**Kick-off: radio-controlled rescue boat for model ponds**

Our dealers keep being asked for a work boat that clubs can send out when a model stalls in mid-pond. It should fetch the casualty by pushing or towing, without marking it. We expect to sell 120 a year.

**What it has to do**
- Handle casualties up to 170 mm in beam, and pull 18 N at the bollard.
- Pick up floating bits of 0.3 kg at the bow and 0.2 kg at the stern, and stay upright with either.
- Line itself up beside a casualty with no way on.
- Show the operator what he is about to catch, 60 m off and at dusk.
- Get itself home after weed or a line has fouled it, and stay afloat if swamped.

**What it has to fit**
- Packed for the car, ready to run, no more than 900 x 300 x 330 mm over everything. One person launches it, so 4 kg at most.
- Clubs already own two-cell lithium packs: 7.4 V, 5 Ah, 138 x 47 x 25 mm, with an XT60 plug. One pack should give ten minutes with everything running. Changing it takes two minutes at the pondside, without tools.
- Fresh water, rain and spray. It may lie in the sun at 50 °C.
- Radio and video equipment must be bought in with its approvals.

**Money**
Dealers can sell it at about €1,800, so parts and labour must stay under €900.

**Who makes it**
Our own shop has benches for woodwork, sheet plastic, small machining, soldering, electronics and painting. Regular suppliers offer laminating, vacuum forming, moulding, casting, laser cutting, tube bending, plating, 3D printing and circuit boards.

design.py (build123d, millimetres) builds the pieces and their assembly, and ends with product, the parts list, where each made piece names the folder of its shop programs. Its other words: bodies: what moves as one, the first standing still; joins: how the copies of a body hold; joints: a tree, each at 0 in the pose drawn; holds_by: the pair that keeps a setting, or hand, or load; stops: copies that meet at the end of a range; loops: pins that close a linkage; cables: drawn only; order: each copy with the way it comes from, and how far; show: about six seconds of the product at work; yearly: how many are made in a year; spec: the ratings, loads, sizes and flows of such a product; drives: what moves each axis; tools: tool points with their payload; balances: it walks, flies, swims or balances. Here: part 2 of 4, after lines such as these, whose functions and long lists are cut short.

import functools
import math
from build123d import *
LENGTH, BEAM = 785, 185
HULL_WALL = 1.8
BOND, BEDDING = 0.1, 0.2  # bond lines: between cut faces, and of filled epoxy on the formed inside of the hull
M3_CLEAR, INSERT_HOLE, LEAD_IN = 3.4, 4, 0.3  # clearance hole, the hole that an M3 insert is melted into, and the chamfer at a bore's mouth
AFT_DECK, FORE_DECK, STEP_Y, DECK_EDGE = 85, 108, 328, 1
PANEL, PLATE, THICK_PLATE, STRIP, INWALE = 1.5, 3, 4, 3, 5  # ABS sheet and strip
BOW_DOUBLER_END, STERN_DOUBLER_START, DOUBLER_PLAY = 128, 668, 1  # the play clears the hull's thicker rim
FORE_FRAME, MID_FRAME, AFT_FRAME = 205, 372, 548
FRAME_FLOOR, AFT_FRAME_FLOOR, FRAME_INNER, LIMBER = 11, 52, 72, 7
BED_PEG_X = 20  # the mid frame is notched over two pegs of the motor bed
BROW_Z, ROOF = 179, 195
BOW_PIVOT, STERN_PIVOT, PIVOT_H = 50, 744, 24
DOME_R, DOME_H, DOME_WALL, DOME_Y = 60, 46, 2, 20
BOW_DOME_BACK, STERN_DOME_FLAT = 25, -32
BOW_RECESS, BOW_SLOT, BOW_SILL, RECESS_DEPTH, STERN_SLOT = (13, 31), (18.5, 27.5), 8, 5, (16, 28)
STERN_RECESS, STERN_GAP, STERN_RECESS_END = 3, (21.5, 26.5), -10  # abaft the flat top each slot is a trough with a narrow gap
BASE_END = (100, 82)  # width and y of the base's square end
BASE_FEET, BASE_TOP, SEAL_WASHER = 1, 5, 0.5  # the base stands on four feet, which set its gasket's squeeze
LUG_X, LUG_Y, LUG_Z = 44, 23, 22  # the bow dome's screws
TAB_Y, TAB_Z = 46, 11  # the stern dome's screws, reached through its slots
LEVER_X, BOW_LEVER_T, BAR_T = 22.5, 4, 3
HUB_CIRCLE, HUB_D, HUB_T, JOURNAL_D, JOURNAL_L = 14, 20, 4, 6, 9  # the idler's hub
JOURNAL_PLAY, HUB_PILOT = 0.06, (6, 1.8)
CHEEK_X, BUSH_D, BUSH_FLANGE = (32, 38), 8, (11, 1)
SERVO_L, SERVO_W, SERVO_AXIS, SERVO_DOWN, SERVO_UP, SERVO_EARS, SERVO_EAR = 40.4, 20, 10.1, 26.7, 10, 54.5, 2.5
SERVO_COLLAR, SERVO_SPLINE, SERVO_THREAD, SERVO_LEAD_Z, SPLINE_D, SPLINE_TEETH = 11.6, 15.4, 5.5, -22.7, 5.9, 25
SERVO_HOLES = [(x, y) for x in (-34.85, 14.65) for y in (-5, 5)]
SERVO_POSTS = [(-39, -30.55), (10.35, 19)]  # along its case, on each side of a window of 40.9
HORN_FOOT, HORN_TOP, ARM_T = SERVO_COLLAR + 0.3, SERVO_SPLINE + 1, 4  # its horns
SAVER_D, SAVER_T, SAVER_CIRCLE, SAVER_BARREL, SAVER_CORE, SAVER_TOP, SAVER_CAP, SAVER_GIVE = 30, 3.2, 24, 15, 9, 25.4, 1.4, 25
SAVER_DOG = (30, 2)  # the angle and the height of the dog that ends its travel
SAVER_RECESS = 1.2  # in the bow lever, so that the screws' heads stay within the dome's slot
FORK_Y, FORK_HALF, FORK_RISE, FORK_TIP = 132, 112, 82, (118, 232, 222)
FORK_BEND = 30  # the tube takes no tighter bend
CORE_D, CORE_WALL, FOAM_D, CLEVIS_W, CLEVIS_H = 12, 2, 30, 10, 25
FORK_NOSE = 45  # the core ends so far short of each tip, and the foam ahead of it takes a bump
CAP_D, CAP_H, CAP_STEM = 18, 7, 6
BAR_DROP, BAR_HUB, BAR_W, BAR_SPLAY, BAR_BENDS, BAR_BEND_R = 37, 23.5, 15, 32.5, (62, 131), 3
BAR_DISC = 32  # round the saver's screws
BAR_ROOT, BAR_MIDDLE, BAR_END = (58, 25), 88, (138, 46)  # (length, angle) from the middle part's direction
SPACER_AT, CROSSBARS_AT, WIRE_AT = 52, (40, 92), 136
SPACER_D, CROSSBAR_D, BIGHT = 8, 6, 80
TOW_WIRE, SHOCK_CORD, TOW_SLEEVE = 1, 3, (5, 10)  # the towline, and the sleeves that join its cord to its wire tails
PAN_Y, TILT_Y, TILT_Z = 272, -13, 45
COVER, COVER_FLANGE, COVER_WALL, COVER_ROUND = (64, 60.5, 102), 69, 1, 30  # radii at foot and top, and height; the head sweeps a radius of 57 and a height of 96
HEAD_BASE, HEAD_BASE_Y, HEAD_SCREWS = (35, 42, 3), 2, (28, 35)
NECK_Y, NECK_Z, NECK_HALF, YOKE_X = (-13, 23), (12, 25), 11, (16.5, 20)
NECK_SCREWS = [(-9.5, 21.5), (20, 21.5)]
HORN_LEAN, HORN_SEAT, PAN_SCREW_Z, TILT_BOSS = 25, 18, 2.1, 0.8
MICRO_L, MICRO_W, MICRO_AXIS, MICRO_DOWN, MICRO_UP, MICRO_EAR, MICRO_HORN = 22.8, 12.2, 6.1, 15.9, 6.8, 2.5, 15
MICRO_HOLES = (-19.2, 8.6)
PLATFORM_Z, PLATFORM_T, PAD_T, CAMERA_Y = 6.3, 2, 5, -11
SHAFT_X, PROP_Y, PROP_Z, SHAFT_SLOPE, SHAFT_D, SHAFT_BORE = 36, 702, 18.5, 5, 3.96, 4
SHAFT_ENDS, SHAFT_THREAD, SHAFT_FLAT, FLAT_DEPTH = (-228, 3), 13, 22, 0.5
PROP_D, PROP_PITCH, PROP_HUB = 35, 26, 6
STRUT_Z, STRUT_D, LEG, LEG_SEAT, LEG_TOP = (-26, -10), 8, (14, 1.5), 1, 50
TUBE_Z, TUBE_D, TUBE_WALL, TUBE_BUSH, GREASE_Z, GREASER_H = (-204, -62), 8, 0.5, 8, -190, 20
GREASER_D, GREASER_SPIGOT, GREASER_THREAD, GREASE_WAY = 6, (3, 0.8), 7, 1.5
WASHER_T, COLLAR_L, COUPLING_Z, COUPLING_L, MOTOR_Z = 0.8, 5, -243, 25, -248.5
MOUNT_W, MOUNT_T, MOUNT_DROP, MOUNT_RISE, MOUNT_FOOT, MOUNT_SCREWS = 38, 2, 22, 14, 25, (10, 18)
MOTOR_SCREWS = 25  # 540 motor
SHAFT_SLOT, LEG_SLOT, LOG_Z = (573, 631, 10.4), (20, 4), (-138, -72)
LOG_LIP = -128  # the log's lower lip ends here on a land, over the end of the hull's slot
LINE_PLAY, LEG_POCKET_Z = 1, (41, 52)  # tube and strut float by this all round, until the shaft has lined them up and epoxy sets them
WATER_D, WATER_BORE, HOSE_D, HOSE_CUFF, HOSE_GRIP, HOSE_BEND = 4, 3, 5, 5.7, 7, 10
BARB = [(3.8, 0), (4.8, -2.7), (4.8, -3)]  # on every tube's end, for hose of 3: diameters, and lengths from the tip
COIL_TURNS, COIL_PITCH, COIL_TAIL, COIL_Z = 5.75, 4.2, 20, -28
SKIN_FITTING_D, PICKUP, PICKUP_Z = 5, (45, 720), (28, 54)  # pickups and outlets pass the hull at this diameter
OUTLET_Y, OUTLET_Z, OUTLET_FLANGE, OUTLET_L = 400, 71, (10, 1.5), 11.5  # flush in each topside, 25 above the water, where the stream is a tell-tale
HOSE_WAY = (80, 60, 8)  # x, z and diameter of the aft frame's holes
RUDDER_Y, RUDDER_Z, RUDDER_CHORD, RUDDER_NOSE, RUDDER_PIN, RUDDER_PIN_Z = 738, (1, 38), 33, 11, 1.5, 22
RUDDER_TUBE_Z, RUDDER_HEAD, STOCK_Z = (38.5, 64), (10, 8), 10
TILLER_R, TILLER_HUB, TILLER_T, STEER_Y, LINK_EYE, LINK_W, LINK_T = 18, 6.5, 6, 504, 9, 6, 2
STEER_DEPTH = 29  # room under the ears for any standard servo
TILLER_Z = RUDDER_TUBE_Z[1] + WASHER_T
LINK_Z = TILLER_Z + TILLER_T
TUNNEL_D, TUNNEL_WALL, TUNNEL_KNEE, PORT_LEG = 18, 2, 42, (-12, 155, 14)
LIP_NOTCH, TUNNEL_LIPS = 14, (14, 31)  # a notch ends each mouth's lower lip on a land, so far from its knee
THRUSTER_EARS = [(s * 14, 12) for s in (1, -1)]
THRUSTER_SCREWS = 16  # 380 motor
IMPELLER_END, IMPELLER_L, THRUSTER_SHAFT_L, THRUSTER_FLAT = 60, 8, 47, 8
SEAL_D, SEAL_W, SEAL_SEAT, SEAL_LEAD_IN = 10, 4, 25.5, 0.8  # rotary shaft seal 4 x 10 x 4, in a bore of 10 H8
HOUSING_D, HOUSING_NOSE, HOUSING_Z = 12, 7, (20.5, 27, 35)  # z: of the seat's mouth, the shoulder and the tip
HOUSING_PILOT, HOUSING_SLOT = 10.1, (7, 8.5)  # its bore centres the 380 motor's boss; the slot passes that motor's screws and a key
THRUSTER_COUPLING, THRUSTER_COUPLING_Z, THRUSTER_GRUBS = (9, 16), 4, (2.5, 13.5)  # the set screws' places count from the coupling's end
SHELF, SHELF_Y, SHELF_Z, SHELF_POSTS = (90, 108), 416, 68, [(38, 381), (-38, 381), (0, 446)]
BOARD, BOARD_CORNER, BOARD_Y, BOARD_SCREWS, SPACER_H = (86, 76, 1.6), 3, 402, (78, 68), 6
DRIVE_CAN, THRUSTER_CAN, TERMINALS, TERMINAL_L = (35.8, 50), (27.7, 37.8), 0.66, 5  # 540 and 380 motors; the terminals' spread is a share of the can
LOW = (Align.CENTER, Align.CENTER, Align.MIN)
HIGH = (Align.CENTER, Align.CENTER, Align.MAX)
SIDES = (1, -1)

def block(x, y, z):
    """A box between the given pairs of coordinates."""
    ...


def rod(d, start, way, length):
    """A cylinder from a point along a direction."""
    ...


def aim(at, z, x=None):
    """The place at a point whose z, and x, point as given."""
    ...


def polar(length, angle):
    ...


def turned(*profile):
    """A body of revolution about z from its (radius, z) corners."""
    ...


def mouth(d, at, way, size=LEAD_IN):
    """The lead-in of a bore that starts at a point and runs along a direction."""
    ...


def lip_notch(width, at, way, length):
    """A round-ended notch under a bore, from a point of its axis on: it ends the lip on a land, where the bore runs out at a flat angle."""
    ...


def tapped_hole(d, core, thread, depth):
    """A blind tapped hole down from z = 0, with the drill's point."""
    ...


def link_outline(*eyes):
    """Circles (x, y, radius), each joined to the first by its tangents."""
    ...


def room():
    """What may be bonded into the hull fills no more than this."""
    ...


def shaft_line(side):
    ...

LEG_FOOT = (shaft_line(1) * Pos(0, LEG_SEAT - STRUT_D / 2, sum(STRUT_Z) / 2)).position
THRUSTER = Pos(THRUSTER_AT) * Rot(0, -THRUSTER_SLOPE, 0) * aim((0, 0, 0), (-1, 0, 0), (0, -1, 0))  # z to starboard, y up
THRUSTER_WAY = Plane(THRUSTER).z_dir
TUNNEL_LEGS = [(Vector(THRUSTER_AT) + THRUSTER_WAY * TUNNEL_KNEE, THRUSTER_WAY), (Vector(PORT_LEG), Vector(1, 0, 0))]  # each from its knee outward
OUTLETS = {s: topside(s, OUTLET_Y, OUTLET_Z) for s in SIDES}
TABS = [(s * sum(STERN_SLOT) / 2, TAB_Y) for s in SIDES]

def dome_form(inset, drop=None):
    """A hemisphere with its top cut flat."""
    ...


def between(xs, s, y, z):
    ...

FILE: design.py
def make_bow_dome():
    far = 2 * DOME_R
    with BuildPart() as p:
        add(dome_form(0))
        add(dome_form(DOME_WALL) & block((-far, far), (-far, LUG_Y), (-1, far)), mode=Mode.SUBTRACT)
        add(block((-far, far), (BOW_DOME_BACK, far), (-1, far)), mode=Mode.SUBTRACT)
        add(block((-BOW_RECESS[1], BOW_RECESS[1]), (LUG_Y - 1, far), (-1, DOME_H - DOME_WALL)), mode=Mode.SUBTRACT)  # open behind the servo
        add(dome_form(DOME_WALL) & block((-far, far), (0, far), (-1, BASE_TOP + 0.3)), mode=Mode.SUBTRACT)
        for s in SIDES:
            trough = between((BOW_RECESS[0] - DOME_WALL, BOW_RECESS[1] + DOME_WALL), s, (-far, BOW_DOME_BACK), (BOW_SILL - DOME_WALL, far))
            add((dome_form(1) & trough) - dome_form(RECESS_DEPTH + DOME_WALL, 9))
            add(between(BOW_RECESS, s, (-far, far), (BOW_SILL, far)) - dome_form(RECESS_DEPTH, 7), mode=Mode.SUBTRACT)
            add(between(BOW_SLOT, s, (-far, far), (BOW_SILL, far)), mode=Mode.SUBTRACT)
            add(rod(3.2, (s * LUG_X, LUG_Y - 1, LUG_Z), (0, 1, 0), 5), mode=Mode.SUBTRACT)
    return p.part


def stern_form(inset):
    far = 2 * DOME_R
    return dome_form(inset) & block((-far, far), (STERN_DOME_FLAT + inset, far), (-1, far))


def make_stern_dome():
    far = 2 * DOME_R
    with BuildPart() as p:
        add(stern_form(0))
        add(stern_form(DOME_WALL), mode=Mode.SUBTRACT)
        add(block((-BASE_END[0] / 2 - 0.3, BASE_END[0] / 2 + 0.3), (DOME_Y, far), (-1, BASE_TOP + 0.3)), mode=Mode.SUBTRACT)  # over the base's square end
        for s in SIDES:
            trough = between((STERN_SLOT[0] - DOME_WALL, STERN_SLOT[1] + DOME_WALL), s, (-far, STERN_RECESS_END), (BASE_TOP + 1, far))
            add((stern_form(1) & trough) - stern_form(STERN_RECESS + DOME_WALL))
            add(between(STERN_SLOT, s, (-far, STERN_RECESS_END), (-1, far)) - stern_form(STERN_RECESS), mode=Mode.SUBTRACT)
            add(between(STERN_GAP, s, (-far, STERN_RECESS_END), (-1, far)), mode=Mode.SUBTRACT)
            add(between(STERN_SLOT, s, (STERN_RECESS_END, 52), (-1, far)), mode=Mode.SUBTRACT)
            add(between(STERN_SLOT, s, (TAB_Y - 4, far), (TAB_Z, TAB_Z + DOME_WALL)) & dome_form(1))  # screw tabs and their ribs
            add(between((STERN_SLOT[1] - DOME_WALL, STERN_SLOT[1]), s, (TAB_Y + 5, far), (TAB_Z, TAB_Z + 10)) & dome_form(1))
        with Locations(*[(x, y, TAB_Z) for x, y in TABS]):
            Cylinder(1.6, DOME_WALL, align=LOW, mode=Mode.SUBTRACT)
    return p.part


HUB_HOLES, SAVER_HOLES = ([tuple(polar(circle / 2, 90 * k))[:2] for k in range(4)] for circle in (HUB_CIRCLE, SAVER_CIRCLE))


def make_idler_hub():
    r, pilot, low, top = (JOURNAL_D - JOURNAL_PLAY) / 2, HUB_PILOT[0] / 2, -HUB_PILOT[1], HUB_T + JOURNAL_L
    with BuildPart() as p:
        add(turned((0, low), (pilot - 0.3, low), (pilot, low + 0.3), (pilot, 0), (HUB_D / 2, 0), (HUB_D / 2, HUB_T), (r, HUB_T), (r, top - 0.5), (r - 0.5, top),
                   (0, top)))
        with Locations(*HUB_HOLES):
            Cylinder(1.5, HUB_T, align=LOW, mode=Mode.SUBTRACT)  # M3
    return p.part


def flanged_bush(bore, d, length, flange_d, flange_t):
    return turned((bore / 2, -flange_t), (flange_d / 2, -flange_t), (flange_d / 2, 0), (d / 2, 0), (d / 2, length - LEAD_IN), (d / 2 - LEAD_IN, length),
                  (bore / 2 + LEAD_IN, length), (bore / 2, length - LEAD_IN))


def make_idler_bush():
    return flanged_bush(JOURNAL_D, BUSH_D, CHEEK_X[1] - CHEEK_X[0], *BUSH_FLANGE)


def lever_holes(driven):
    """A lever's bore and screw holes: for the saver's barrel and flange, or for the idler's hub."""
    pilot, holes = (SAVER_BARREL, SAVER_HOLES) if driven else (HUB_PILOT[0], HUB_HOLES)
    with BuildSketch() as s:
        Circle(pilot / 2 + 0.1)
        with Locations(*holes):
            Circle(M3_CLEAR / 2)
    return s.sketch


FORK_ARM = FORK_Y - BOW_PIVOT
FORK_Z = FORE_DECK + PIVOT_H


def fork_lever(driven):
    with BuildPart() as p:
        with BuildSketch():
            add(link_outline((0, 0, 17), (FORK_ARM - 14, 0, 9)))
            add(lever_holes(driven), mode=Mode.SUBTRACT)
        extrude(amount=BOW_LEVER_T / 2, both=True)
        if driven:
            with Locations((0, 0, BOW_LEVER_T / 2)):
                Cylinder(SAVER_D / 2 + 0.2, SAVER_RECESS, align=HIGH, mode=Mode.SUBTRACT)
        with BuildSketch():  # clevis for the fork's core
            with Locations((FORK_ARM - 3, 0)):
                RectangleRounded(20, CLEVIS_H, 3)
        extrude(amount=CLEVIS_W / 2, both=True)
        with BuildSketch():
            with Locations((FORK_ARM + 10, 0)):
                SlotCenterToCenter(20, CORE_D + 0.2)
            with Locations((FORK_ARM + 7, 0)):
                Rectangle(10, 10, rotation=45)  # lead-in
        extrude(amount=CLEVIS_W, both=True, mode=Mode.SUBTRACT)
        add(rod(3.2, (FORK_ARM, -CLEVIS_H, 0), (0, 1, 0), 2 * CLEVIS_H), mode=Mode.SUBTRACT)
        add(rod(INSERT_HOLE, (FORK_ARM, -CLEVIS_H / 2, 0), (0, 1, 0), 4), mode=Mode.SUBTRACT)
    return p.part


def make_bow_lever():
    return fork_lever(driven=True)


def make_idler_lever():
    return fork_lever(driven=False)


CLEVIS_X = LEVER_X + BOW_LEVER_T / 2
FORK_CORNERS = [Vector(FORK_TIP) - Vector(0, FORK_Y, FORK_Z), Vector(FORK_HALF, 0, FORK_RISE), Vector(FORK_HALF, 0, 0)]  # port arm, from the crossbar's middle
TIP_WAY = (FORK_CORNERS[0] - FORK_CORNERS[1]).normalized()


def bent_path(corners, radius):
    """Straights between the corners, with a bend of one radius at each."""
    edges, start = [], corners[0]
    for a, b, c in zip(corners, corners[1:], corners[2:]):
        into, out = (b - a).normalized(), (c - b).normalized()
        reach = radius * math.tan(math.radians(into.get_angle(out)) / 2)
        edges += [Edge.make_line(start, b - into * reach), Edge.make_tangent_arc(b - into * reach, into, b + out * reach)]
        start = b + out * reach
    return Wire([*edges, Edge.make_line(start, corners[-1])])


def piped(path, d, bore=0):
    with BuildPart() as p:
        with BuildSketch(Plane(path @ 0, z_dir=path % 0)):
            Circle(d / 2)
            if bore:
                Circle(bore / 2, mode=Mode.SUBTRACT)
        sweep(path=path)
    return p.part


CORE_CORNERS = [FORK_CORNERS[0] - TIP_WAY * FORK_NOSE, *FORK_CORNERS[1:]]
CORE_CORNERS += [Vector(-c.X, c.Y, c.Z) for c in CORE_CORNERS[::-1]]


def make_fork_core():
    with BuildPart() as p:
        add(piped(bent_path(CORE_CORNERS, FORK_BEND), CORE_D, CORE_D - 2 * CORE_WALL))
        with GridLocations(2 * CLEVIS_X, 0, 2, 1):
            Cylinder(1.6, 2 * CORE_D, mode=Mode.SUBTRACT)
    return p.part


def make_port_foam_arm():
    with BuildPart() as p:
        add(piped(bent_path([*FORK_CORNERS, Vector(CLEVIS_X + CLEVIS_W / 2, 0, 0)], FORK_BEND), FOAM_D, CORE_D))
        fillet(p.faces().filter_by(GeomType.PLANE).sort_by(Axis.Y)[-1].outer_wire().edges(), 7)
    return p.part


def make_starboard_foam_arm():
    return mirror(make_port_foam_arm(), Plane.YZ)


def make_middle_foam():
    half = CLEVIS_X - CLEVIS_W / 2
    return turned((CORE_D / 2, -half), (FOAM_D / 2, -half), (FOAM_D / 2, half), (CORE_D / 2, half))


def make_fork_cap():
    """A domed plug in the foam's end."""
    r, head = CORE_D / 2, CAP_D / 2
    with BuildPart() as p:
        with BuildSketch(Plane.XZ):
            with BuildLine():
                Polyline((0, CAP_H), (0, -CAP_STEM), (r - 1, -CAP_STEM), (r, 1 - CAP_STEM), (r, 0), (head, 0), (head, 1))
                RadiusArc((head, 1), (0, CAP_H), -9.8)
            make_face()
        revolve(axis=Axis.Z)
    return p.part


BAR_KNEE = polar(*BAR_ROOT)
BAR_ELBOW = BAR_KNEE + Vector(BAR_MIDDLE, 0)
SPACER_HOLE = polar(SPACER_AT, BAR_ROOT[1])
CROSSBAR_HOLES = [BAR_ELBOW + polar(at, BAR_END[1]) for at in CROSSBARS_AT]
TIES = [(SPACER_HOLE, 0), *((at, BAR_SPLAY) for at in CROSSBAR_HOLES)]  # each with the splay at its ends
WIRE_HOLE = BAR_ELBOW + polar(WIRE_AT, BAR_END[1])


def side_bar_outline(driven, stretch=0.0):
    """A side bar seen along the rocker's axis; stretch: what its splayed part gains when laid flat."""
    gain = Vector(stretch, 0)
    with BuildSketch() as s:
        Circle(BAR_DISC / 2)
        add(link_outline((0, 0, BAR_HUB / 2), (BAR_KNEE.X, BAR_KNEE.Y, BAR_W / 2)))
        with Locations((BAR_KNEE + BAR_ELBOW + gain) / 2):
            Rectangle(BAR_MIDDLE + stretch, BAR_W)
        elbow, tip = BAR_ELBOW + gain + polar(3, BAR_END[1] + 20), BAR_ELBOW + gain + polar(*BAR_END)
        add(link_outline((elbow.X, elbow.Y, 10), (tip.X, tip.Y, 5)))
        add(lever_holes(driven), mode=Mode.SUBTRACT)
        with Locations(SPACER_HOLE, *(at + gain for at in (*CROSSBAR_HOLES, WIRE_HOLE))):
            Circle(1.6, mode=Mode.SUBTRACT)
    return s.sketch


def side_bar(driven):
    a, b = BAR_BENDS
    shift = BAR_T * math.tan(math.atan2(BAR_SPLAY, b - a) / 2)
    with BuildPart() as p:
        with BuildSketch(Plane.XZ) as s:  # the strip's run, with its two bends
            Polygon((-20, 0), (a, 0), (b, BAR_SPLAY), (300, BAR_SPLAY), (300, BAR_SPLAY + BAR_T), (b - shift, BAR_SPLAY + BAR_T), (a - shift, BAR_T), (-20, BAR_T),
                    align=None)
            for x, r in ((a, BAR_BEND_R + BAR_T), (a - shift, BAR_BEND_R), (b, BAR_BEND_R), (b - shift, BAR_BEND_R + BAR_T)):
                fillet(min(s.vertices(), key=lambda v: abs(v.X - x)), r)
        extrude(amount=150, both=True)
        extrude(side_bar_outline(driven), 2 * BAR_SPLAY, dir=(0, 0, 1), mode=Mode.INTERSECT)
    return p.part


def make_port_side_bar():
    return side_bar(driven=False)


def make_starboard_side_bar():
    return mirror(side_bar(driven=True), Plane.XY)


def make_tow_sleeve():
    """Crimped on a wire tail at z = 0, and on the shock cord at its other end."""
    (d, length), wire, cord = TOW_SLEEVE, TOW_WIRE / 2 + 0.05, SHOCK_CORD / 2 + 0.05
    return turned((wire, 0), (d / 4, 0), (d / 2, length / 3), (d / 2, length), (cord, length), (cord, length / 3), (wire, length / 3))


TIE_THREAD = 9  # M3 in both ends of spacer and crossbars


def tie_rod(d, half):
    with BuildPart() as p:
        Cylinder(d / 2, 2 * half)
        chamfer(p.edges().filter_by(GeomType.CIRCLE), 0.3)
        add([aim((0, 0, s * half), (0, 0, s)) * tapped_hole(3, 2.5, TIE_THREAD, TIE_THREAD + 2) for s in SIDES], mode=Mode.SUBTRACT)
    return p.part


def make_frame_spacer():
    return tie_rod(SPACER_D, LEVER_X)


def make_crossbar():
    return tie_rod(CROSSBAR_D, LEVER_X + BAR_SPLAY)


# ---------------------------------------------------------------- camera head

HEAD = Pos(0, PAN_Y, ROOF)
PAN_SERVO = aim((0, 0, HEAD_BASE[2] + MICRO_HORN), (0, 0, -1), (0, -1, 0))
TILT = Pos(0, TILT_Y, TILT_Z)
TILT_SERVO = aim((MICRO_HORN - HORN_SEAT, 0, 0), (-1, 0, 0), (0, 1, 0))
TILT_HORN = TILT_SERVO * Rot(0, 0, -90 - HORN_LEAN)


def micro_horn_outline(play=0.0):
    return link_outline((0, 0, 3.6 + play), (-13, 0, 2 + play))


def make_head_base():
    width, length, t = HEAD_BASE
    with BuildPart() as p:
        with BuildSketch():
            with Locations((0, HEAD_BASE_Y)):
                RectangleRounded(width, length, 2)
                with GridLocations(*HEAD_SCREWS, 2, 2):
                    Circle(1.1, mode=Mode.SUBTRACT)
        extrude(amount=t)
        with BuildSketch(Plane.XY.offset(t)) as s:  # wall round the pan servo's collar
            with Locations((0, -13)):
                Rectangle(23, 30.5, align=(Align.CENTER, Align.MIN))
            fillet(s.vertices().group_by(Axis.Y)[0], 8)
        extrude(amount=NECK_Z[0] - 1.5 - t)
        with BuildSketch(Plane.XY.offset(t + 2)):
            with Locations((0, -11)):
                RectangleRounded(19.6, 40, 6, align=(Align.CENTER, Align.MIN))
        extrude(amount=NECK_Z[0], mode=Mode.SUBTRACT)
        extrude(Plane(PAN_SERVO).offset(MICRO_HORN) * micro_horn_outline(0.1), 3, dir=(0, 0, 1), mode=Mode.SUBTRACT)
        Cylinder(2.3, PAN_SCREW_Z, align=LOW, mode=Mode.SUBTRACT)
        Cylinder(1.1, 10, mode=Mode.SUBTRACT)
    return p.part


def yoke(s):
    """Half of the clamp round the pan servo, with its arm."""
    ear_z = HEAD_BASE[2] + MICRO_HORN
    outer = YOKE_X[1]
    with BuildPart() as p:
        add(block((0, s * NECK_HALF), NECK_Y, NECK_Z))
        with BuildSketch(Plane.XZ.offset(6)):
            Polygon(*[(s * x, z) for x, z in ((10, 16), (NECK_HALF, 16), (outer, 25), (outer, 27), (YOKE_X[0], 27), (10, 20.5))][::s], align=None)
        extrude(amount=20, dir=(0, 1, 0))
        with BuildSketch(Plane.YZ.offset(s * YOKE_X[0])):
            Polygon((-8, 25), (14, 25), (14, 27), (TILT_Y + 4, TILT_Z + 3.5), (TILT_Y - 5.2, TILT_Z - 1.5), align=None)
            with Locations((TILT_Y, TILT_Z)):
                Circle(5.6)
            Polygon((-1, 28), (8, 28), (-3, 38), align=None, mode=Mode.SUBTRACT)
        extrude(amount=outer - YOKE_X[0], dir=(s, 0, 0))
        if s < 0:
            add(rod(7, (-outer, TILT_Y, TILT_Z), (-1, 0, 0), TILT_BOSS))  # under the horn's screw
        half = MICRO_W / 2 + 0.1
        add(block((-half, half), (-MICRO_AXIS - 0.1, MICRO_L - MICRO_AXIS + 0.1), (0, 40)), mode=Mode.SUBTRACT)
        add(block((-half, half), (-11, 21.6), (ear_z - MICRO_EAR - 0.1, ear_z + 0.1)), mode=Mode.SUBTRACT)
        add([rod(2.4 if s > 0 else 1.8, (0, y, z), (s, 0, 0), NECK_HALF) for y, z in NECK_SCREWS], mode=Mode.SUBTRACT)
        add(rod(4.3 if s > 0 else 2.2, (s * 10, TILT_Y, TILT_Z), (s, 0, 0), 20), mode=Mode.SUBTRACT)
        if s < 0:
            extrude(Plane(TILT * TILT_HORN).offset(MICRO_HORN) * micro_horn_outline(0.1), 3, dir=(1, 0, 0), mode=Mode.SUBTRACT)
    return p.part


def make_port_yoke():
    return yoke(1)


def make_starboard_yoke():
    return yoke(-1)


def make_tilt_cradle():
    ears, top = MICRO_HORN - HORN_SEAT, PLATFORM_Z + PLATFORM_T
    with BuildPart() as p:
        add(block((-16, 16), (-24, 11), (PLATFORM_Z, top)))
        for s in SIDES:  # side clips, each with a hook and its lead-in
            with BuildSketch(Plane.XZ.offset(1)):
                Polygon(*[(s * x, top + z) for x, z in ((14.4, 0), (16, 0), (16, 13.5), (15.2, 13.5), (13.6, 11), (13.6, 10.4), (14.4, 10.4))][::s], align=None)
            extrude(amount=16, dir=(0, -1, 0))
            add(rod(4, (s * 14, -9, top + 7), (s, 0, 0), 3), mode=Mode.SUBTRACT)
        for y in ((-22, MICRO_AXIS - MICRO_L - 0.2), (MICRO_AXIS + 0.2, 11)):  # posts under the servo's ears
            add(block((ears, ears + 8), y, (-4, PLATFORM_Z)))
        add([rod(1.8, (ears, y, 0), (1, 0, 0), 8) for y in MICRO_HOLES], mode=Mode.SUBTRACT)
        add(block((13.3, 16), (-5, 5), (0, PLATFORM_Z)))
        add(rod(10, (13.3, 0, 0), (1, 0, 0), 2.7))
        add(aim((16, 0, 0), (1, 0, 0)) * turned((0, 0), (2, 0), (2, 3.6), (1.6, 4), (0, 4)))  # idler pin
    return p.part


def make_camera_pad():
    with BuildPart() as p:
        with BuildSketch():
            RectangleRounded(25, 30, 2)
        extrude(amount=PAD_T)
    return p.part


def make_camera():
    with BuildPart() as p:
        Box(19, 7, 14, align=LOW)
        add(block((-10, 10), (3.5, 7), (0, 15)))  # the transmitter's board
        add(block((-8, 3), (7, 8.5), (2.5, 12.5)))  # and its shielding can
        with BuildSketch(Plane.XZ.offset(3.5)):  # the lens holder, with an ear for a screw on each side
            with Locations((0, 7)):
                RectangleRounded(10, 10, 1)
                SlotOverall(18, 4)
        extrude(amount=1.2)
        add([aim((s * 7, -4.7, 7), (0, -1, 0)) * screw(1.4, 1, 2.6, 0.9, 1.6) for s in SIDES])
        with Locations((-8.2, 1, 14)):
            Box(2.4, 3, 1.4, align=LOW)  # the channel button
        add(aim((0, -3.5, 7), (0, -1, 0)) * turned((0, 0), (4, 0), (4, 5), (5.2, 5), (5.2, 9), (3.5, 9), (3, 8), (0, 8.8)))
        add(rod(2.4, (0, 5, 14), (0, 0, 1), 11))
        add(Pos(0, 5, 15) * hexagon(4.6, 0, 4.5, 2))  # the antenna's nut
    return p.part


def make_antenna():
    r, wire = 13, 0.8
    with BuildPart() as p:
        Cylinder(1.4, 3, align=LOW)
        for turn in (10, 130, 250):  # three lobes, each a quarter circle leaning at 45 degrees
            lobe = Pos(0, 0, 1.5) * Rot(0, 0, turn) * Rot(45, 0, 0)
            corners = [Vector(0.5, 0), Vector(r, 0), *(polar(r + 1, a) for a in (30, 60)), Vector(0, r), Vector(0, 0.5)]
            add(lobe * piped(bent_path(corners, 2), wire))
    return p.part


def make_camera_plug():
    with BuildPart() as p:
        Box(4, 6, 14, align=HIGH)
        Box(3, 5, 3, align=LOW)
    return p.part


def make_sleeved_filter():
    crimps = [corner for z in (12, 17) for corner in ((4, z - 0.6), (3.6, z), (4, z + 0.6))]
    return turned((0, 0), (2.5, 0), (4, 3), *crimps, (4, 20), (2.5, 22), (0, 22))


def cover_form(inset):
    foot, top, height = (size - inset for size in COVER)
    with BuildPart() as p:
        with BuildSketch(Plane.XZ) as s:
            Polygon((0, -inset), (foot, -inset), (top, height), (0, height), align=None)
            fillet(s.vertices().group_by(Axis.Y)[-1].sort_by(Axis.X)[-1], COVER_ROUND - inset)
        revolve(axis=Axis.Z)
    return p.part


def make_camera_cover():
    with BuildPart() as p:
        Cylinder(COVER_FLANGE, COVER_WALL, align=LOW)
        add(cover_form(0))
        add(cover_form(COVER_WALL), mode=Mode.SUBTRACT)
    return p.part


def make_micro_servo():
    mid = MICRO_AXIS - MICRO_L / 2
    with BuildPart() as p:
        with Locations((mid, 0, -MICRO_DOWN)):
            Box(MICRO_L, MICRO_W, MICRO_DOWN + MICRO_UP, align=LOW)
        fillet(p.edges().filter_by(Axis.Z), 0.6)
        with BuildSketch():
            with Locations((mid, 0)):
                RectangleRounded(32.3, MICRO_W, 1)
            with Locations(*[(x, 0) for x in MICRO_HOLES]):
                Circle(1.15, mode=Mode.SUBTRACT)
        extrude(amount=MICRO_EAR)
        with BuildSketch(Plane.XY.offset(MICRO_UP)):
            Circle(5.8)
            with Locations((-6.6, 0)):
                Circle(2.8)
        extrude(amount=4)
        with Locations((0, 0, MICRO_UP)):
            Cylinder(2.45, 4, align=LOW, mode=Mode.SUBTRACT)
    return p.part


def make_micro_output():
    with BuildPart() as p:
        extrude(Plane.XY.offset(MICRO_HORN) * micro_horn_outline(), 1.5, dir=(0, 0, -1))
        add(turned((0, MICRO_UP + 0.1), (2.4, MICRO_UP + 0.1), (2.4, 11.2), (3.5, 11.2), (3.5, 14), (0, 14)))
        add(turned((0, 9), (1, 9), (1, 13.8), (1.1, 13.8), (1.1, 16), (0, 16)), mode=Mode.SUBTRACT)
    return p.part


# ---------------------------------------------------------------- shaft lines

def make_prop_shaft():
    with BuildPart() as p:
        (fore, aft), r, major = SHAFT_ENDS, SHAFT_D / 2, SHAFT_BORE / 2
        add(turned((0, fore), (r - 0.4, fore), (r, fore + 0.4), (r, aft - SHAFT_THREAD), (major, aft - SHAFT_THREAD), (major, aft - 0.5), (major - 0.5, aft),
                   (0, aft)))  # M4 for the propeller
        add(block((-3, 3), (FLAT_DEPTH - SHAFT_D / 2, -3), (SHAFT_ENDS[0], SHAFT_ENDS[0] + SHAFT_FLAT)), mode=Mode.SUBTRACT)
    return p.part


def make_stuffing_tube():
    with BuildPart() as p:
        add(turned((TUBE_D / 2 - TUBE_WALL, TUBE_Z[0]), (TUBE_D / 2, TUBE_Z[0]), (TUBE_D / 2, TUBE_Z[1]), (TUBE_D / 2 - TUBE_WALL, TUBE_Z[1])))
        add(rod(3.1, (0, 0, GREASE_Z), (0, -1, 0), TUBE_D), mode=Mode.SUBTRACT)
    return p.part


TUBE_BUSH_SIZES = (SHAFT_BORE, TUBE_D - 2 * TUBE_WALL - 0.1, TUBE_BUSH, TUBE_D - 0.2, 1)


def make_tube_bush():
    return flanged_bush(*TUBE_BUSH_SIZES)


def make_greaser():
    with BuildPart() as p:
        Cylinder(GREASER_D / 2, GREASER_H, align=LOW)
        Cylinder(GREASER_SPIGOT[0] / 2, GREASER_SPIGOT[1], align=HIGH)
        Cylinder(GREASE_WAY / 2, 2 * GREASER_H, mode=Mode.SUBTRACT)
        add(Pos(0, 0, GREASER_H) * tapped_hole(4, 3.3, GREASER_THREAD, GREASER_THREAD + 3), mode=Mode.SUBTRACT)  # M4 for its plug
    return p.part


def make_strut_boss():
    length, r = STRUT_Z[1] - STRUT_Z[0], STRUT_D / 2
    with BuildPart() as p:
        add(turned((SHAFT_BORE / 2, 0), (r - 0.5, 0), (r, 0.5), (r, length - 0.5), (r - 0.5, length), (SHAFT_BORE / 2 + LEAD_IN, length),
                   (SHAFT_BORE / 2, length - LEAD_IN)))
        add(block((-(LEG[1] + BOND) / 2, (LEG[1] + BOND) / 2), (LEG_SEAT - r, -r - 1), (-1, length + 1)), mode=Mode.SUBTRACT)  # the leg is soldered in here
    return p.part


def make_strut_leg():
    half, drop = LEG[0] / 2, LEG[0] / 2 * math.tan(math.radians(SHAFT_SLOPE))
    with BuildPart() as p:
        with BuildSketch():
            Polygon((-half, drop), (half, -drop), (half, LEG_TOP - LEG_FOOT.Z), (-half, LEG_TOP - LEG_FOOT.Z), align=None)
        extrude(amount=LEG[1] / 2, both=True)
    return p.part


def blades(count, pitch, stations, thickness):
    """Screw blades about z, from (radius, chord) stations; a negative pitch is left-handed."""
    sections = [Wire.make_ellipse(chord / 2, thickness / 2, Plane((r, 0, 0), x_dir=(0, 2 * math.pi * r, pitch), z_dir=(1, 0, 0))) for r, chord in stations]
    blade = Solid.make_loft(sections)
    return [blade.rotate(Axis.Z, k * 360 / count) for k in range(count)]


def make_left_propeller():
    with BuildPart() as p:
        add(turned((0, -PROP_HUB), (4, -PROP_HUB), (4, 5), (2.8, 9), (0, 11.5)))
        add(blades(3, -PROP_PITCH, [(2.6, 5.5), (7, 11), (11.5, 14), (15, 11), (PROP_D / 2 - 0.2, 4)], 1.1))
        add(rod(SHAFT_BORE, (0, 0, -PROP_HUB), (0, 0, 1), 11), mode=Mode.SUBTRACT)
    return p.part


def make_right_propeller():
    return mirror(make_left_propeller(), Plane.YZ)


def make_collar():
    with BuildPart() as p:
        add(ring(SHAFT_BORE, 9, 0, COLLAR_L))
        add(rod(3, (0, 0, COLLAR_L / 2), (0, -1, 0), 6), mode=Mode.SUBTRACT)
    return p.part


def beam_coupling(d, length, motor_d, step, grubs, cuts):
    """Its bore widens at step from the motor's shaft to the driven one; grubs, cuts: where its set screws and the turns of its flexing part lie."""
    with BuildPart() as p:
        add(turned((motor_d / 2 + 0.02, 0), (d / 2, 0), (d / 2, length), (SHAFT_BORE / 2, length), (SHAFT_BORE / 2, step), (motor_d / 2 + 0.02, step)))
        add([rod(3, (0, 0, z), (0, -1, 0), d) for z in grubs], mode=Mode.SUBTRACT)
        add([ring(0.7 * d, d + 2, z, z + 0.6) for z in cuts], mode=Mode.SUBTRACT)
    return p.part


def make_coupling():
    return beam_coupling(14, COUPLING_L, 3.175, 10, (4, COUPLING_L - 4), (8.5, 11, 13.5, 16))


def can_motor(d, length, boss, boss_h, shaft, screws, thread):
    with BuildPart() as p:
        Cylinder(d / 2, length - 6, align=HIGH)
        fillet(p.faces().sort_by(Axis.Z)[-1].edges(), 0.9)
        add(turned((0, -length - 3), (boss / 2, -length - 3), (boss / 2, -length), (d / 2 - 0.5, -length), (d / 2 - 0.5, 6 - length), (0, 6 - length)))
        Cylinder(boss / 2, boss_h, align=LOW)
        Cylinder(shaft / 2 + 0.02, 20, mode=Mode.SUBTRACT)
        with Locations((0, 0, -length)):
            with GridLocations(TERMINALS * d, 0, 2, 1):
                Box(0.4, 3, TERMINAL_L, align=HIGH)  # terminals
        with GridLocations(screws, 0, 2, 1):
            Cylinder(thread / 2, 4, align=HIGH, mode=Mode.SUBTRACT)
        with Locations((0, 0, 14 - length)):
            with GridLocations(0, d, 1, 2):
                Box(0.35 * d, 4, 8, mode=Mode.SUBTRACT)  # cooling windows
    return p.part


def make_drive_motor():
    return can_motor(*DRIVE_CAN, 13, 4.5, 3.175, MOTOR_SCREWS, 3)


def make_drive_motor_shaft():
    return turned((0, -9.9), (3.175 / 2, -9.9), (3.175 / 2, 13), (0, 13))

def make_motor_mount():
    """z along the shaft from the motor's face, y downward."""
    with BuildPart() as p:
        with BuildSketch(Plane.YZ) as s:
            Polygon((-MOUNT_RISE, 0), (MOUNT_DROP, 0), (MOUNT_DROP, MOUNT_FOOT), (MOUNT_DROP - MOUNT_T, MOUNT_FOOT), (MOUNT_DROP - MOUNT_T, MOUNT_T),
                    (-MOUNT_RISE, MOUNT_T), align=None)
            for corner, r in (((MOUNT_DROP, 0), 2 * MOUNT_T), ((MOUNT_DROP - MOUNT_T, MOUNT_T), MOUNT_T)):
                fillet(s.vertices().sort_by_distance(corner)[0], r)
        extrude(amount=MOUNT_W / 2, both=True)
        fillet(p.edges().filter_by(Axis.Z).group_by(Axis.Y)[0], 8)
        Cylinder(6.6, 10, mode=Mode.SUBTRACT)  # the 540 motor's boss
        with GridLocations(MOTOR_SCREWS, 0, 2, 1):
            Cylinder(M3_CLEAR / 2, 10, mode=Mode.SUBTRACT)
        add([rod(M3_CLEAR, (s * MOUNT_SCREWS[0], MOUNT_DROP, MOUNT_SCREWS[1]), (0, -1, 0), 5) for s in SIDES], mode=Mode.SUBTRACT)
    return p.part


STEER_SERVO = aim((0, STEER_Y, LINK_Z - HORN_TOP), (0, 0, 1), (0, 1, 0))
MOUNT_FEET = [shaft_line(s) * Pos(0, 0, MOTOR_Z) * aim((k * MOUNT_SCREWS[0], MOUNT_DROP, MOUNT_SCREWS[1]), (0, -1, 0)) for s in SIDES for k in SIDES]


def make_motor_bed():
    ear_z = LINK_Z - HORN_TOP
    with BuildPart() as p:
        add(block((-56, 56), (MID_FRAME + BOND, STEER_Y + 21), (0, 24)))
        for x, y in ((46, (MID_FRAME, 389)), (7, (389, 452)), (12, (482, AFT_FRAME))):  # cut back to a spine and two cross members
            add([block((s * x, s * 60), y, (0, 24)) for s in SIDES], mode=Mode.SUBTRACT)
        with BuildSketch():  # the forward bilge drains through the mid frame's limber hole and this notch
            with Locations((0, MID_FRAME)):
                SlotOverall(2 * LIMBER, LIMBER, rotation=90)
        extrude(amount=FRAME_FLOOR, mode=Mode.SUBTRACT)
        add(room().moved(Pos(0, 0, PLATE)), mode=Mode.SUBTRACT)
        for s in SIDES:  # seats for the motor mounts, at the shafts' slope, and the pegs under the mid frame
            add([shaft_line(s) * block((k * (MOUNT_SCREWS[0] - 5), k * (MOUNT_SCREWS[0] + 7)), (MOUNT_DROP, 45), (MOTOR_Z + 4, MOTOR_Z + MOUNT_FOOT)) for k in SIDES])
            add(rod(LIMBER - 2 * BOND, (s * BED_PEG_X, MID_FRAME - PLATE, HULL_WALL), (0, 1, 0), 2 * PLATE))
        for y in SERVO_POSTS:
            add(block((-10, 10), (STEER_Y + y[0], STEER_Y + y[1]), (0, ear_z)))
            add(block((-6.5, 6.5), (STEER_Y + y[0], STEER_Y + y[1]), (16, ear_z - 12)), mode=Mode.SUBTRACT)
        add(block((-1.5, 1.5), (440, STEER_Y + 12), (0, ear_z - STEER_DEPTH)))
        with Locations(*SHELF_POSTS):
            Cone(4.5, 4, SHELF_Z, align=LOW)
        add(room(), mode=Mode.INTERSECT)
        with Locations(*MOUNT_FEET, *[Pos(x, y, SHELF_Z) for x, y in SHELF_POSTS]):
            Cylinder(2, 7, align=HIGH, mode=Mode.SUBTRACT)  # M3 inserts
        with Locations(STEER_SERVO):
            with Locations(*SERVO_HOLES):
                Cylinder(1.4, 10, align=HIGH, mode=Mode.SUBTRACT)
    return p.part


def make_shaft_log():
    y, bore = (SHAFT_SLOT[0] - 8, SHAFT_SLOT[1] + 6), TUBE_D + 2 * LINE_PLAY
    with BuildPart() as p:
        add([block((s * (SHAFT_X - 11), s * (SHAFT_X + 11)), y, (0, 50)) for s in SIDES])
        add(block((-SHAFT_X, SHAFT_X), (592, 604), (0, 50)))
        add(room().moved(Pos(0, 0, PLATE)), mode=Mode.SUBTRACT)
        add([shaft_line(s) * rod(bore + 5, (0, 0, LOG_Z[0]), (0, 0, 1), LOG_Z[1] - LOG_Z[0]) for s in SIDES])
        add(room(), mode=Mode.INTERSECT)
        for line in map(shaft_line, SIDES):
            add(line * rod(bore, (0, 0, -150), (0, 0, 1), 100), mode=Mode.SUBTRACT)
            add(line * mouth(bore, (0, 0, LOG_Z[0]), (0, 0, 1), 0.8), mode=Mode.SUBTRACT)
            add(lip_notch(TUBE_D, (line * Pos(0, 0, LOG_LIP)).position, Plane(line).z_dir, (LOG_Z[1] - LOG_LIP) / 2), mode=Mode.SUBTRACT)
            add(line * rod(4, (0, 0, LOG_Z[0] + 14), (0, -1, 0), bore), mode=Mode.SUBTRACT)  # the epoxy goes in here
    return p.part


def make_tube_bedding():
    """Epoxy between a stuffing tube and the log, struck off along the hull's bottom."""
    with BuildPart() as p:
        add(ring(TUBE_D, TUBE_D + 2 * LINE_PLAY, LOG_Z[0] + 1, LOG_Z[1]))
        split(bisect_by=Plane((0, 0, sum(LOG_Z) / 2 + 3), z_dir=Vector(0, -1, 0).rotate(Axis.X, 18)))
    return p.part


def make_strut_bedding():
    """Epoxy round the head of a strut's leg."""
    with BuildPart() as p:
        with Locations((0, 0, LEG_POCKET_Z[1])):
            Box(LEG[1] + 2 * LINE_PLAY, LEG[0] + 2 * LINE_PLAY, LEG_POCKET_Z[1] - LEG_POCKET_Z[0], align=HIGH)
        Box(LEG[1], LEG[0], LEG_TOP, align=LOW, mode=Mode.SUBTRACT)
    return p.part


def make_stern_bed():
    seat = RUDDER_TUBE_Z[1] - RUDDER_HEAD[1]
    with BuildPart() as p:
        with BuildSketch(Plane.XY.offset(20)):
            with Locations((0, (LEG_FOOT.Y + RUDDER_Y) / 2)):
                RectangleRounded(2 * SHAFT_X + 22, RUDDER_Y - LEG_FOOT.Y + 26, 8)
                RectangleRounded(2 * SHAFT_X - 22, RUDDER_Y - LEG_FOOT.Y - 6, 8, mode=Mode.SUBTRACT)
            with Locations(*[(s * PICKUP[0], PICKUP[1]) for s in SIDES]):
                Circle(8)
        extrude(amount=40)
        add(room().moved(Pos(0, 0, PLATE)), mode=Mode.SUBTRACT)
        for s in SIDES:
            add(block((s * SHAFT_X - 4, s * SHAFT_X + 4), (LEG_FOOT.Y - 10.5, LEG_FOOT.Y + 10.5), (20, LEG_POCKET_Z[1])))
            add(rod(9, (s * PICKUP[0], PICKUP[1], 20), (0, 0, 1), PICKUP_Z[1] - HOSE_GRIP - 20))
            add(rod(15, (s * SHAFT_X, RUDDER_Y, 20), (0, 0, 1), seat - 20))
        add(room(), mode=Mode.INTERSECT)
        with Locations(*[(s * SHAFT_X, LEG_FOOT.Y, LEG_POCKET_Z[1]) for s in SIDES]):
            Box(LEG[1] + 2 * LINE_PLAY, LEG[0] + 2 * LINE_PLAY, 30, align=HIGH, mode=Mode.SUBTRACT)
        for d, (x, y), top in ((SKIN_FITTING_D, PICKUP, PICKUP_Z[1] - HOSE_GRIP), (TUBE_D, (SHAFT_X, RUDDER_Y), seat)):
            add([rod(d + 2 * BOND, (s * x, y, 0), (0, 0, 1), 70) for s in SIDES], mode=Mode.SUBTRACT)
            add([mouth(d + 2 * BOND, (s * x, y, top), (0, 0, -1)) for s in SIDES], mode=Mode.SUBTRACT)
    return p.part


# ---------------------------------------------------------------- cooling

COIL = Edge.make_helix(COIL_PITCH, COIL_TURNS * COIL_PITCH, (DRIVE_CAN[0] + WATER_D) / 2)
COIL_TIPS = [aim(COIL @ t + way * COIL_TAIL, way) for t, way in ((0, -(COIL % 0)), (1, COIL % 1))]
COILS = {s: shaft_line(s) * Pos(0, 0, MOTOR_Z + COIL_Z) * Rot(0, 0, 45 * (s - 1)) for s in SIDES}  # one tail points up and one outboard, both above the waterline


def barb(tip=0.0):
    """The (radius, z) corners of a barb, from the tip of its tube to the seat of the hose's tie."""
    return [(d / 2, tip + z) for d, z in (*BARB, (WATER_D, BARB[-1][1]))]


def make_cooling_coil():
    root, head = BARB[-1][1], turned((WATER_BORE / 2, 0), *barb(), (WATER_BORE / 2, BARB[-1][1]))
    first, last = ((tip * Pos(0, 0, root)).position for tip in COIL_TIPS)
    with BuildPart() as p:
        add(piped(Wire([Edge.make_line(first, COIL @ 0), COIL, Edge.make_line(COIL @ 1, last)]), WATER_D, WATER_BORE))
        add([tip * head for tip in COIL_TIPS])
    return p.part


def make_water_pickup():
    """Its mitred mouth faces the propeller."""
    bore, r, foot, top = WATER_BORE / 2, SKIN_FITTING_D / 2, PICKUP_Z[0] - SKIN_FITTING_D, PICKUP_Z[1]
    with BuildPart() as p:
        add(turned((bore, foot), (bore, top), *barb(top), (WATER_D / 2, top - HOSE_GRIP), (r, top - HOSE_GRIP), (r, foot)))
        split(bisect_by=Plane((0, 0, PICKUP_Z[0]), z_dir=(0, 1, 1)))
    return p.part


def make_water_outlet():
    """z runs inboard from the hull's skin; the flange is bedded on the inside."""
    bore, r, flange, seat = WATER_BORE / 2, SKIN_FITTING_D / 2, OUTLET_FLANGE[0] / 2, HULL_WALL + BEDDING
    back = seat + OUTLET_FLANGE[1]
    return turned((bore, 0), (bore, OUTLET_L), *barb(OUTLET_L), (WATER_D / 2, back), (flange, back), (flange, seat), (r, seat), (r, 0))


def nipples(s):
    """A side's tube ends in the water's order, z out of each: pickup, the coil's outboard and upright tail, outlet."""
    outboard, upright = sorted((COILS[s] * tip for tip in COIL_TIPS), key=lambda at: Plane(at).z_dir.Z)
    return [Pos(s * PICKUP[0], PICKUP[1], PICKUP_Z[1]), outboard, upright, OUTLETS[s] * Pos(0, 0, OUTLET_L)]


def hose(first, last, *corners):
    """A hose by its corners, stretched over a barb at each end."""
    ends = [[(at * Pos(0, 0, z)).position for z in (0, HOSE_BEND + 2)] for at in (first, last)]
    wall, (crest, root) = (HOSE_CUFF - WATER_D) / 2, BARB[-1]
    cuff = turned((WATER_BORE / 2, 0), *barb(), (WATER_D / 2, -HOSE_GRIP), (HOSE_CUFF / 2, -HOSE_GRIP), (HOSE_CUFF / 2, root - 0.5), (crest / 2 + wall, root + 0.5),
                  (HOSE_CUFF / 2, 0.5), (WATER_BORE / 2 + 0.5, 0.5))
    with BuildPart() as p:
        add(piped(bent_path([*ends[0], *map(Vector, corners), *ends[1][::-1]], HOSE_BEND), HOSE_D, WATER_BORE))
        add([at * cuff for at in (first, last)])
    return p.part


def feed_hose(s):
    x, z = s * HOSE_WAY[0], HOSE_WAY[1]
    return hose(*nipples(s)[:2], (x, STERN_DOUBLER_START, z), (x, AFT_FRAME - 14, z))


def drain_hose(s):
    return hose(*nipples(s)[2:])


def make_port_feed_hose():
    return feed_hose(1)


def make_starboard_feed_hose():
    return feed_hose(-1)


def make_port_drain_hose():
    return drain_hose(1)


def make_starboard_drain_hose():
    return drain_hose(-1)


def make_hose_tie():
    r = HOSE_CUFF / 2
    with BuildPart() as p:
        add(ring(HOSE_CUFF, HOSE_CUFF + 2, -1.25, 1.25))
        add(block((r + 0.4, r + 3.8), (-2.5, 2.5), (-1.9, 1.9)))  # the ratchet head, with the tail cut flush
    return p.part


# ---------------------------------------------------------------- steering

O_RING_SEAT = (6.4, 1.9)  # O-ring 4 x 1.5


def make_rudder_tube():
    low, top = RUDDER_TUBE_Z
    r, head, seat = TUBE_D / 2, RUDDER_HEAD[0] / 2, top - RUDDER_HEAD[1]
    return turned((SHAFT_BORE / 2, low + LEAD_IN), (SHAFT_BORE / 2 + LEAD_IN, low), (r - 0.5, low), (r, low + 0.5), (r, seat), (head, seat), (head, top),
                  (O_RING_SEAT[0] / 2, top), (O_RING_SEAT[0] / 2, top - O_RING_SEAT[1]), (SHAFT_BORE / 2, top - O_RING_SEAT[1]))


def make_rudder_stock():
    with BuildPart() as p:
        add(rod(SHAFT_D, (0, 0, STOCK_Z), (0, 0, 1), LINK_Z - STOCK_Z))
        chamfer(p.edges().filter_by(GeomType.CIRCLE), 0.4)
        add(block((-3, 3), (FLAT_DEPTH - SHAFT_D / 2, -3), (TILLER_Z + 0.5, LINK_Z)), mode=Mode.SUBTRACT)
        add(rod(RUDDER_PIN + BOND, (-3, 0, RUDDER_PIN_Z), (1, 0, 0), 6), mode=Mode.SUBTRACT)
    return p.part


def make_rudder_blade():
    nose, tail = -RUDDER_NOSE, RUDDER_CHORD - RUDDER_NOSE
    with BuildPart() as p:
        with BuildSketch(Plane.XY.offset(RUDDER_Z[0])):
            with BuildLine():
                Spline((0.6, tail), (2.6, 10), (3.6, -1), (2.6, nose + 3), (0, nose), (-2.6, nose + 3), (-3.6, -1), (-2.6, 10), (-0.6, tail))
                Line((-0.6, tail), (0.6, tail))
            make_face()
        extrude(amount=RUDDER_Z[1] - RUDDER_Z[0], dir=(0, 0, 1))
        add(rod(SHAFT_BORE + 2 * BOND, (0, 0, STOCK_Z), (0, 0, 1), 40), mode=Mode.SUBTRACT)
        add(mouth(SHAFT_BORE + 2 * BOND, (0, 0, RUDDER_Z[1]), (0, 0, -1)), mode=Mode.SUBTRACT)
        add(rod(RUDDER_PIN + 2 * BOND, (-5, 0, RUDDER_PIN_Z), (1, 0, 0), 10), mode=Mode.SUBTRACT)
    return p.part


TILLER_PINS = [(0, TILLER_R), (-TILLER_R, 0)]  # off the servo, the rudders turn by hand until each pin lies under the stern hatch


def tiller_outline():
    return link_outline((0, 0, TILLER_HUB), *((x, y, 4.5) for x, y in TILLER_PINS))


def make_tiller():
    with BuildPart() as p:
        extrude(tiller_outline(), TILLER_T, dir=(0, 0, 1))
        Cylinder(SHAFT_BORE / 2, TILLER_T, align=LOW, mode=Mode.SUBTRACT)
        with Locations(*TILLER_PINS):
            Cylinder(1.5, TILLER_T, align=LOW, mode=Mode.SUBTRACT)  # M3
        add(rod(3, (0, 0, TILLER_T / 2), (0, -1, 0), 8), mode=Mode.SUBTRACT)  # M3 set screw
    return p.part


def link(length):
    """A flat link with an eye for a shoulder screw at each end."""
    with BuildPart() as p:
        with BuildSketch():
            Rectangle(length, LINK_W)
            with GridLocations(length, 0, 2, 1):
                Circle(LINK_EYE / 2)
                Circle(2.1, mode=Mode.SUBTRACT)
        extrude(amount=LINK_T)
    return p.part


def make_tie_bar():
    return link(2 * SHAFT_X)


PUSHROD_PINS = [Vector(-TILLER_R, STEER_Y, LINK_Z), Vector(-SHAFT_X - TILLER_R, RUDDER_Y, LINK_Z)]
PUSHROD_L = (PUSHROD_PINS[1] - PUSHROD_PINS[0]).length


def make_pushrod():
    return link(PUSHROD_L)


def make_servo():
    middle = SERVO_AXIS - SERVO_L / 2
    with BuildPart() as p:
        with BuildSketch(Plane.XY.offset(-SERVO_DOWN)):
            with Locations((middle, 0)):
                RectangleRounded(SERVO_L, SERVO_W, 1)
        extrude(amount=SERVO_DOWN + SERVO_UP)
        with BuildSketch():
            with Locations((middle, 0)):
                RectangleRounded(SERVO_EARS, SERVO_W - 1, 1.5)
            with Locations(*SERVO_HOLES):
                Circle(2.2, mode=Mode.SUBTRACT)
        extrude(amount=SERVO_EAR)
        with BuildSketch(Plane.XY.offset(SERVO_UP)):  # the collar, and the cover of the gear beside it
            Circle(6.5)
            with Locations((-8, 0)):
                Circle(5)
        extrude(amount=SERVO_COLLAR - SERVO_UP)
        add(rod(SPLINE_D + 0.1, (0, 0, 8), (0, 0, 1), 10), mode=Mode.SUBTRACT)
    return p.part


def spline():
    """The toothed end of a standard servo's output."""
    with BuildPart() as p:
        with BuildSketch(Plane.XY.offset(SERVO_COLLAR)):
            Polygon(*(polar(SPLINE_D / 2 - 0.25 * (k % 2), 180 * k / SPLINE_TEETH) for k in range(2 * SPLINE_TEETH)), align=None)
        extrude(amount=SERVO_SPLINE - SERVO_COLLAR)
    return p.part


def make_servo_output():
    with BuildPart() as p:
        add([rod(SPLINE_D, (0, 0, 8.1), (0, 0, 1), SERVO_COLLAR - 8.1), spline()])
        add(rod(3, (0, 0, SERVO_SPLINE), (0, 0, -1), SERVO_THREAD), mode=Mode.SUBTRACT)  # M3
    return p.part


def saver_sector(angle, bore, d):
    """A sector under the saver's cap, on each side of +x."""
    cap = SAVER_TOP - SAVER_CAP
    with BuildPart() as p:
        with BuildSketch(Plane.XZ.rotated((0, 0, -angle / 2))):
            Polygon((bore / 2, cap - SAVER_DOG[1]), (d / 2, cap - SAVER_DOG[1]), (d / 2, cap), (bore / 2, cap), align=None)
        revolve(axis=Axis.Z, revolution_arc=angle)
    return p.part


def make_saver_hub():
    """Its cap holds the spring down, and bears a dog that runs in a notch of the barrel."""
    r, cap, rim = SAVER_CORE / 2, SAVER_TOP - SAVER_CAP, SAVER_BARREL / 2
    with BuildPart() as p:
        add(turned((1.6, HORN_FOOT), (r, HORN_FOOT), (r, cap), (rim, cap), (rim, SAVER_TOP - LEAD_IN), (rim - LEAD_IN, SAVER_TOP), (3.1, SAVER_TOP), (3.1, HORN_TOP),
                   (1.6, HORN_TOP)))
        add(saver_sector(SAVER_DOG[0], SAVER_CORE - 1, SAVER_BARREL))
        add(spline(), mode=Mode.SUBTRACT)
    return p.part


def make_saver_flange():
    """Its barrel holds the cam and the spring, and centres the lever."""
    with BuildPart() as p:
        add([ring(SAVER_CORE + 0.1, SAVER_D, SERVO_SPLINE - SAVER_T, SERVO_SPLINE), ring(SAVER_CORE + 0.1, SAVER_BARREL, SERVO_SPLINE, SAVER_TOP - SAVER_CAP)])
        add(saver_sector(SAVER_DOG[0] + 2 * SAVER_GIVE, SAVER_CORE, SAVER_D), mode=Mode.SUBTRACT)
        with Locations(*SAVER_HOLES):
            Cylinder(1.5, SERVO_SPLINE, align=LOW, mode=Mode.SUBTRACT)  # M3
    return p.part


def make_arm_horn():
    with BuildPart() as p:
        extrude(Plane.XY.offset(HORN_TOP) * link_outline((0, 0, 5), (0, TILLER_R, 3.5)), ARM_T, dir=(0, 0, -1))
        add(rod(9, (0, 0, HORN_FOOT), (0, 0, 1), 3))
        add(spline(), mode=Mode.SUBTRACT)
        Cylinder(1.6, HORN_TOP, align=LOW, mode=Mode.SUBTRACT)
        with Locations((0, TILLER_R)):
            Cylinder(1.5, HORN_TOP, align=LOW, mode=Mode.SUBTRACT)  # M3
    return p.part


# ---------------------------------------------------------------- thruster

def motor_plate_outline():
    return link_outline((0, 0, 14), *((x, y, 4.5) for x, y in THRUSTER_EARS))


def make_tunnel():
    knees, ends = zip(*((knee, knee + way * BEAM / 2) for knee, way in TUNNEL_LEGS))
    path = bent_path([ends[0], *knees, ends[1]], 14)
    shoulder, tip, body, nose = HOUSING_Z[1] + BEDDING, HOUSING_Z[2], HOUSING_D / 2 + BEDDING, HOUSING_NOSE / 2 + BEDDING
    with BuildPart() as p:
        add([rod(30, knee, way, BEAM / 2) for knee, way in TUNNEL_LEGS])  # saddles, bonded to the hull
        add(room().moved(Pos(0, 0, 4)), mode=Mode.SUBTRACT)
        add(piped(path, TUNNEL_D + 2 * TUNNEL_WALL))
        add(THRUSTER * rod(16, (0, 0, PLATE), (0, 0, 1), TUNNEL_KNEE - 4))  # round the coupling and the seal's housing
        extrude(Plane(THRUSTER).offset(PLATE) * motor_plate_outline(), 8, dir=THRUSTER_WAY)
        add(room(), mode=Mode.INTERSECT)
        add(piped(path, TUNNEL_D), mode=Mode.SUBTRACT)
        add([lip_notch(LIP_NOTCH, knee + way * lip, way, BEAM / 2) for (knee, way), lip in zip(TUNNEL_LEGS, TUNNEL_LIPS)], mode=Mode.SUBTRACT)  # the bedding fairs them
        add(THRUSTER * rod(10, (0, 0, shoulder), (0, 0, 1), tip - shoulder))
        add(THRUSTER * turned((0, 0), (body, 0), (body, shoulder), (nose, shoulder), (nose, 50), (0, 50)), mode=Mode.SUBTRACT)
        add(THRUSTER * rod(4, (0, 0, THRUSTER_COUPLING_Z + THRUSTER_GRUBS[0]), (0, 1, 0), 20), mode=Mode.SUBTRACT)  # a key frees the motor from the coupling here
        add([THRUSTER * rod(4, (x, y, 0), (0, 0, 1), 20) for x, y in THRUSTER_EARS], mode=Mode.SUBTRACT)  # M3 inserts
        add([THRUSTER * block((-2.8, 2.8), (0, s * 11), (0, PLATE + 2)) for s in SIDES], mode=Mode.SUBTRACT)  # for the motor screws' heads
    return p.part


def make_seal_housing():
    """The motor's pilot, the seal's seat and the wet bearing, all in line; it is set in epoxy with the motor screwed on, which lines it up."""
    (start, shoulder, tip), r, body, nose, pilot, seat = HOUSING_Z, SHAFT_BORE / 2, HOUSING_D / 2, HOUSING_NOSE / 2, HOUSING_PILOT / 2, SEAL_D / 2
    with BuildPart() as p:
        add(turned((pilot + LEAD_IN, 0), (body, 0), (body, shoulder), (nose, shoulder), (nose, tip - LEAD_IN), (nose - LEAD_IN, tip), (r + LEAD_IN, tip),
                   (r, tip - LEAD_IN), (r, SEAL_SEAT), (seat, SEAL_SEAT), (seat, start + SEAL_LEAD_IN), (pilot, start), (pilot, LEAD_IN)))
        Box(HOUSING_SLOT[0], 2 * HOUSING_D, HOUSING_SLOT[1], align=LOW, mode=Mode.SUBTRACT)
    return p.part


def make_thruster_plate():
    with BuildPart() as p:
        with BuildSketch(mode=Mode.PRIVATE) as opening:  # the seal housing's prongs reach through to the motor's boss
            Circle(HOUSING_D / 2 + BEDDING)
            Rectangle(2 * HOUSING_D, HOUSING_PILOT + BEDDING, mode=Mode.INTERSECT)
            fillet(opening.vertices().filter_by(lambda v: abs(v.Y) > 1), 1)
        with BuildSketch():
            add(motor_plate_outline())
            add(opening.sketch, mode=Mode.SUBTRACT)
            with GridLocations(0, THRUSTER_SCREWS, 1, 2):
                Circle(1.35, mode=Mode.SUBTRACT)
            with Locations(*THRUSTER_EARS):
                Circle(M3_CLEAR / 2, mode=Mode.SUBTRACT)
        extrude(amount=PLATE)
    return p.part


def make_thruster_shaft():
    with BuildPart() as p:
        Cylinder(SHAFT_D / 2, THRUSTER_SHAFT_L, align=LOW)
        chamfer(p.edges().filter_by(GeomType.CIRCLE), 0.4)
        add([block((-3, 3), (FLAT_DEPTH - SHAFT_D / 2, -3), z) for z in ((0, THRUSTER_FLAT - 1), (THRUSTER_SHAFT_L - THRUSTER_FLAT, THRUSTER_SHAFT_L))],
            mode=Mode.SUBTRACT)
    return p.part


def make_impeller():
    with BuildPart() as p:
        Cylinder(3.5, IMPELLER_L)
        add(blades(4, 18, [(2.6, 5), (5.5, 6.5), (9, 7.5)], 1.4))
        Cylinder(TUNNEL_D / 2 - 0.5, IMPELLER_L, mode=Mode.INTERSECT)
        with BuildSketch():
            Circle(SHAFT_D / 2 + BOND)
            with Locations((0, FLAT_DEPTH - SHAFT_D / 2 - BOND)):
                Rectangle(5, 2, align=(Align.CENTER, Align.MAX), mode=Mode.SUBTRACT)
        extrude(amount=IMPELLER_L, both=True, mode=Mode.SUBTRACT)
        add(mouth(SHAFT_D + 2 * BOND, (0, 0, -IMPELLER_L / 2), (0, 0, 1)), mode=Mode.SUBTRACT)
    return p.part


def make_thruster_motor():
    return can_motor(*THRUSTER_CAN, 10, 2, 2.3, THRUSTER_SCREWS, 2.5)


def make_thruster_motor_shaft():
    return turned((0, -9.9), (1.15, -9.9), (1.15, 12), (0, 12))


def make_thruster_coupling():
    return beam_coupling(*THRUSTER_COUPLING, 2.3, 5, THRUSTER_GRUBS, (5.7, 7.7, 9.7))


def make_lip_seal():
    r = SEAL_D / 2
    return turned((1.95, 3), (3, 0.8), (3, 0), (r, 0), (r, SEAL_W), (4.2, SEAL_W), (4.2, 1.2), (3.6, 1.2), (2.8, 3.7), (1.95, 3.7))


# ---------------------------------------------------------------- electrics

TRAY_TOP = FRAME_FLOOR + PLATE
SHELF_TOP = SHELF_Z + THICK_PLATE
BOARD_Z = SHELF_TOP + SPACER_H
